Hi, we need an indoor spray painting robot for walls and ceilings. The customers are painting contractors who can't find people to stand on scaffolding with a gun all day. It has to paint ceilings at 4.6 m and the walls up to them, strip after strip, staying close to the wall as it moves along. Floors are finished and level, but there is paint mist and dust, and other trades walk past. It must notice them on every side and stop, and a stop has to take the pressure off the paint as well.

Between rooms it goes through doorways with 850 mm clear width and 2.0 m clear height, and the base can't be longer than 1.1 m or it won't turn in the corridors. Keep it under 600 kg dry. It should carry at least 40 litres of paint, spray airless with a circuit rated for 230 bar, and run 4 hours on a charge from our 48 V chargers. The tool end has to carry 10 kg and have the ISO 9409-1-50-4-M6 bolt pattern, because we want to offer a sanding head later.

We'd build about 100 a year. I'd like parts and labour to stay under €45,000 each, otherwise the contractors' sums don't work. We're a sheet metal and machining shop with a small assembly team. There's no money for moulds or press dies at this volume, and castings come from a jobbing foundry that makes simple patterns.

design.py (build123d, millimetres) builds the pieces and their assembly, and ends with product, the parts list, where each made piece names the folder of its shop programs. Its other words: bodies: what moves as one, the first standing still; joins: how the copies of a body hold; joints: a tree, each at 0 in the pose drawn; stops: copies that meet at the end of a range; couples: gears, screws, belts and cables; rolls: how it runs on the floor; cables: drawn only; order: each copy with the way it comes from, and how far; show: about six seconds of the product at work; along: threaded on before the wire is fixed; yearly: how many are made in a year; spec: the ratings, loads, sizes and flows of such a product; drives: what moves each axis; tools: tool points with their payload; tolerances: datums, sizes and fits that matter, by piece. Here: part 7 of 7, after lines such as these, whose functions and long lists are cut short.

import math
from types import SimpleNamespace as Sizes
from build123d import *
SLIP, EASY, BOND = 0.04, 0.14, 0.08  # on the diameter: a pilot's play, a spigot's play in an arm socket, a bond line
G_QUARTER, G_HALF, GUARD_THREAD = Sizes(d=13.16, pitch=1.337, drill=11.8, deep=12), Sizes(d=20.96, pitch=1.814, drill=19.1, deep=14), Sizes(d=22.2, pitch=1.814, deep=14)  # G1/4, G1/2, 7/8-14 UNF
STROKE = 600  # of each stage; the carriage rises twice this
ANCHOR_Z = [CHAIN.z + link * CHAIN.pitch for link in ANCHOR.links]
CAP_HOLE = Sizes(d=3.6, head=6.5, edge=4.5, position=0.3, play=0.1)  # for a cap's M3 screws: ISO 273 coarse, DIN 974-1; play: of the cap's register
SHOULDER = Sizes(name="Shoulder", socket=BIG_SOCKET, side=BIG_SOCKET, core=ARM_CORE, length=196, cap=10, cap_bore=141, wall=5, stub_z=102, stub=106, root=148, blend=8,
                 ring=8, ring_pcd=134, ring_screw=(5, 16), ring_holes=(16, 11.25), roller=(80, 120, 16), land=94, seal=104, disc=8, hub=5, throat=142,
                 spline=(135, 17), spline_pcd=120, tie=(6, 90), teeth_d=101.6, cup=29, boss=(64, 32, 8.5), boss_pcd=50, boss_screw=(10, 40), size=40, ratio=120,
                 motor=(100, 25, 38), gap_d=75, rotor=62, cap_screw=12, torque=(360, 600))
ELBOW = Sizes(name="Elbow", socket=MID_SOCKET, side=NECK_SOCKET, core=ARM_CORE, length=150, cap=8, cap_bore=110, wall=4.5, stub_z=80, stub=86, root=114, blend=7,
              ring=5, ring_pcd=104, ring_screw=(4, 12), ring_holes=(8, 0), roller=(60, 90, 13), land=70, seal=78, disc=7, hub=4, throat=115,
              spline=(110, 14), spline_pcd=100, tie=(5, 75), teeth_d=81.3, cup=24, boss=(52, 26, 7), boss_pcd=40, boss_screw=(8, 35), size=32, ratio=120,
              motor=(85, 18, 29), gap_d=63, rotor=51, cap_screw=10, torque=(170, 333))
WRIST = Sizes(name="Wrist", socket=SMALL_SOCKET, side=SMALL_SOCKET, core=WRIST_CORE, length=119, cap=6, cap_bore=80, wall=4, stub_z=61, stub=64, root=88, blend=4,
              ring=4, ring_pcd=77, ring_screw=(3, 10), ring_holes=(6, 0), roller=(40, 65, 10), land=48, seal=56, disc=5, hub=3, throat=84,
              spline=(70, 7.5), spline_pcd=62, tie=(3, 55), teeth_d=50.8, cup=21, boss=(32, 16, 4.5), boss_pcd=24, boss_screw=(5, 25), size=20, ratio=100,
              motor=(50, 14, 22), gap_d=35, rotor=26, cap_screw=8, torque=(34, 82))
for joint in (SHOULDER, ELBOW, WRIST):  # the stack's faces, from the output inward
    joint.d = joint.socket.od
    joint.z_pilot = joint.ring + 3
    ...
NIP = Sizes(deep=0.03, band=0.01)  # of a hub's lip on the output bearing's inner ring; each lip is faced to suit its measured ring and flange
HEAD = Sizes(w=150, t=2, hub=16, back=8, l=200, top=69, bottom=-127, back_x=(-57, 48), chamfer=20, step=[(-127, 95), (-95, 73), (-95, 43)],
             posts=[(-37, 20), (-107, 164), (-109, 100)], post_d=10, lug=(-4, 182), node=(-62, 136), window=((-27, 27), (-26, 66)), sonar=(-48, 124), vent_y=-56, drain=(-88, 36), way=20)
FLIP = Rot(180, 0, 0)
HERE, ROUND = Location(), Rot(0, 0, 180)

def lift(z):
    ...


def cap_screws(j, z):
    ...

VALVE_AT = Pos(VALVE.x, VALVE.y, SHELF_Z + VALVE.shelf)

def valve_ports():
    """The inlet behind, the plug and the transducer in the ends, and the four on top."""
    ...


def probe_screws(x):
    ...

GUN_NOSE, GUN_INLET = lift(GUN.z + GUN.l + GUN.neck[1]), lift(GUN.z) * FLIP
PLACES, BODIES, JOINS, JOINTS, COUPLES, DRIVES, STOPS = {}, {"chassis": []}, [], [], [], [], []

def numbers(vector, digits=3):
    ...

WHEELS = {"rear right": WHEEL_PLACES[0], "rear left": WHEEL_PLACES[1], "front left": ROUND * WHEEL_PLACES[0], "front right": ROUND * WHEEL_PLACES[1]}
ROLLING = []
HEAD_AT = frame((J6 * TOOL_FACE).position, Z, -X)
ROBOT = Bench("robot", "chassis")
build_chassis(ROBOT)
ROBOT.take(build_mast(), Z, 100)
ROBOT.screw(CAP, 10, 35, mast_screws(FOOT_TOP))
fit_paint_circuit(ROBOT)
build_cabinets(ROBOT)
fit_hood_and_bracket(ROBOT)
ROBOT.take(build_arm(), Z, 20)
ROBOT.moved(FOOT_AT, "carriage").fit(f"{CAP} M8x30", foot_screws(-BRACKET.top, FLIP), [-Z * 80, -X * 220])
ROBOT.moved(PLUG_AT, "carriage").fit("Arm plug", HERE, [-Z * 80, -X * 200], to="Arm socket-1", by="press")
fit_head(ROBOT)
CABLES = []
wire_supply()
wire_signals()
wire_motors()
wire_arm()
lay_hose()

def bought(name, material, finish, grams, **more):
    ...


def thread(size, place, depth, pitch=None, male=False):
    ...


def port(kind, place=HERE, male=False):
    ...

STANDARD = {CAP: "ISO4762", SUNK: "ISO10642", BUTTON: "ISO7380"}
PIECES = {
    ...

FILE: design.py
    "Small cable bush": bought("rubber cable bush for a 24 mm hole", "rubber", "black rubber", 2.2),
    "Vent plug": bought("membrane vent plug M12 x 1.5", "plastic", "black plastic", 4, threads=[thread(12, HERE, 6, 1.5, male=True)]),
    "Vent plug nut": bought("lock nut M12 x 1.5", "brass", "nickel", 2, threads=[thread(12, lift(3), 3, 1.5)]),
    "Drain valve": bought("rubber one-way drain valve for a 4.5 mm hole", "rubber", "black rubber", 0.3),
    "Wire seal": bought("rubber sealing insert 22 x 10 for a 20 mm bore and three 2 mm wires", "rubber", "black rubber", 4.4),
    "Wall probe": bought("feeler switch 24 V with 110 mm sprung rod", "aluminium", "steel", 120, threads=[thread(4, place, 8) for place in probe_screws(HEAD.top - HEAD.t)]),
    "Spray gun": bought("automatic airless spray gun 250 bar, solenoid 24 V 12 W", "stainless steel", "stainless steel", 850, threads=[port(G_QUARTER, GUN_INLET), port(GUARD_THREAD, GUN_NOSE * lift(GUARD_THREAD.deep), male=True)]),
    "Gun filter": bought("gun filter G1/4 with hose swivel, 100 mesh, 250 bar", "stainless steel", "stainless steel", 110, threads=[port(G_QUARTER, male=True)]),
    "Tip guard": bought("airless tip guard 7/8-14 with reversible carbide tip 0.48 mm", "plastic", "black plastic", 45, threads=[port(GUARD_THREAD, FLIP)]),
    "Spray tip": bought("airless tip guard 7/8-14 with reversible carbide tip 0.48 mm", "stainless steel", "black plastic", 16),
    **{name: {"bought": name.replace(kind, standard)} for name in PLACES for kind, standard in STANDARD.items() if name.startswith(kind)},
}


def reaching(j2, j3, **more):
    return {"J2": j2, "J3": j3, "J4": j2 + j3, **more}


def steering(angle):
    return {f"{name} steering": angle for name in WHEELS}


def cap_pattern(j, z, inward, register, d):
    """A cap's four holes are placed from the face that it seats on and from its register, on the cap and on the housing."""
    return {"general": "ISO 2768-mK", "datums": [[j.cap_pcd / 2, 0, z], [register / 2, 0, z - 1]],
            "features": [{"at": numbers(place.position), "d": d, "position": CAP_HOLE.position} for place in cap_screws(j, z + inward)]}


def hub_lip(j):
    """A hub's seat and lip are turned in one set-up, and held about the length that its bearing ring asks for."""
    seat, lip = [j.roller[0] / 2 - 2, 0, j.z_pilot], [j.land / 2 - 1, 0, j.z_roller - NIP.deep]
    return {"general": "ISO 2768-mK", "datums": [seat, [(j.roller[0] - SLIP) / 2, 0, j.z_roller - 2]], "features": [{"at": face, "place": NIP.band} for face in (seat, lip)]}


TOLERANCES = {**{f"{j.name} housing": cap_pattern(j, j.z_cap, -2, j.cap_bore, 3) for j in (SHOULDER, ELBOW, WRIST)},
              **{f"{j.name} cap": cap_pattern(j, 0, 1, j.cap_bore - CAP_HOLE.play, CAP_HOLE.d) for j in (SHOULDER, ELBOW, WRIST)},
              **{f"{j.name} hub": hub_lip(j) for j in (SHOULDER, ELBOW, WRIST)}}
PAINT_WAY = [numbers((VALVE_AT * valve_ports()[k] * lift(-G_QUARTER.deep)).position) for k in (0, 3)]  # through the valve block, from the pump's pipe to the filter
SHOW = [
    {"move": {"roll": 300}, "seconds": 1},
    {"move": reaching(63, -59), "seconds": 1},
    {"move": reaching(-22, -108, lift=STROKE), "seconds": 2.5},
    {"move": {"J1": 25, "J5": -25, "J6": 90}, "seconds": 1},
    {"move": {"J1": -25, "J5": 25}, "seconds": 1},
    {"move": reaching(0, 0, J1=0, J5=0, J6=0, lift=0), "seconds": 2},
    {"move": steering(90), "seconds": 1},
]
product = {
    "name": "Wall and ceiling",
    "yearly": 100,
    "pieces": PIECES,
    "bodies": BODIES,
    # Screws go in with medium thread locker, except into plastic parts; the parts with a G thread bring their own face seal.
    "joins": JOINS,
    "joints": JOINTS,  # each range is the joint's own; the controller keeps the arm off the body and off itself
    "couples": COUPLES,
    "stops": STOPS,
    "drives": DRIVES,
    "rolls": {"along": [-1, 0, 0], "wheels": ROLLING},
    "tools": [{"on": "Tool flange-1", "at": numbers(HEAD_AT.position), "payload_kg": 10}],  # the arm's rating; the spray head is part of it
    "order": ROBOT.steps,
    "tolerances": TOLERANCES,
    # 48 V: battery 100 Ah with its protection board -> fuse 150 A -> isolator 200 A -> two contactors in series -> busbar with branch fuses.
    #   The charge socket joins behind that fuse through one of 63 A. The charger stays outside: no mains comes on board, and no piece needs an earth.
    #   From the busbar: pump drive 60 A (pump 38 A), four wheel controllers 2 x 30 A (hub drive 25 A peak with its brake and encoder, steering motor 13 A peak with its encoder),
    #   lift drive 60 A peak (servo 47 A peak with its brake and encoder; the screw's brake and encoder on a cable of their own), arm controller 40 A. Each motor has one hybrid cable to its driver.
    #   From the arm controller, which shares its 40 A among the joints: a chain cable (least radius 5 diameters) through the hanging loop to the plug under the foot,
    #   then plus, minus and CAN from board to board: 6 mm2 and XT60 plugs to J3, 4 mm2 to J4, and behind each wrist board's fuse of 15 A 1.5 mm2 and XT30 plugs, on to the gun controller.
    #   Each drive board feeds its motor's three phases (shoulder 21 A rated and 35 A peak, elbow 12.5 and 24, wrist 4.2 and 7) and its brake, and reads its two encoder rings.
    #   The gun controller serves the gun's solenoid, the sonar and the wall probe.
    # 24 V 20 A: fuse 20 A ahead of the contactors -> DC converter -> fuse block -> computer (box fan, inclinometer, navigation scanner), safety controller, input output module,
    #   router (touch panel), two fans of the tall door. The fans blow in through filter mats, which keeps paint mist out of the door gaps.
    #   Safety controller in: stop button, both safety scanners, the sill's sensing edge, the lower limit sensor. Out: both contactor coils, the diverter valve, the drives' enable.
    #   On a stop the diverter opens and dumps the pressure at once, the drives brake along a ramp (the base at 1 m/s2), and after 0.6 s the contactors open: all brakes close and the gun shuts.
    #   The wheels are enabled only while the lower limit sensor sees the mast down. The lift drive stops, and the screw's brake closes, if its two encoders part by a tooth.
    #   Input output module: key selector, start and halt buttons, four sonars, upper limit sensor, pressure transducer, level sensor, fan of the control door.
    # CAN: computer -> arm controller and inclinometer; computer -> input output module -> lift drive -> wheel controllers -> pump drive.
    # Ethernet: navigation scanner -> computer -> router -> antenna.
    "cables": CABLES,
    "show": SHOW,
    "spec": {"grams": 505000, "volts": 48, "run_hours": 4,
             "loads": [{"in": "Valve block-1", "bar": 230}],
             "flows": [{"of": "paint", "bar": 230, "in": PAINT_WAY[0], "out": PAINT_WAY[1], "bore": 6}],
             "mates": [["Tool flange-1", "PCD 50"], ["Arm foot-1", "PCD 170"]]},
}
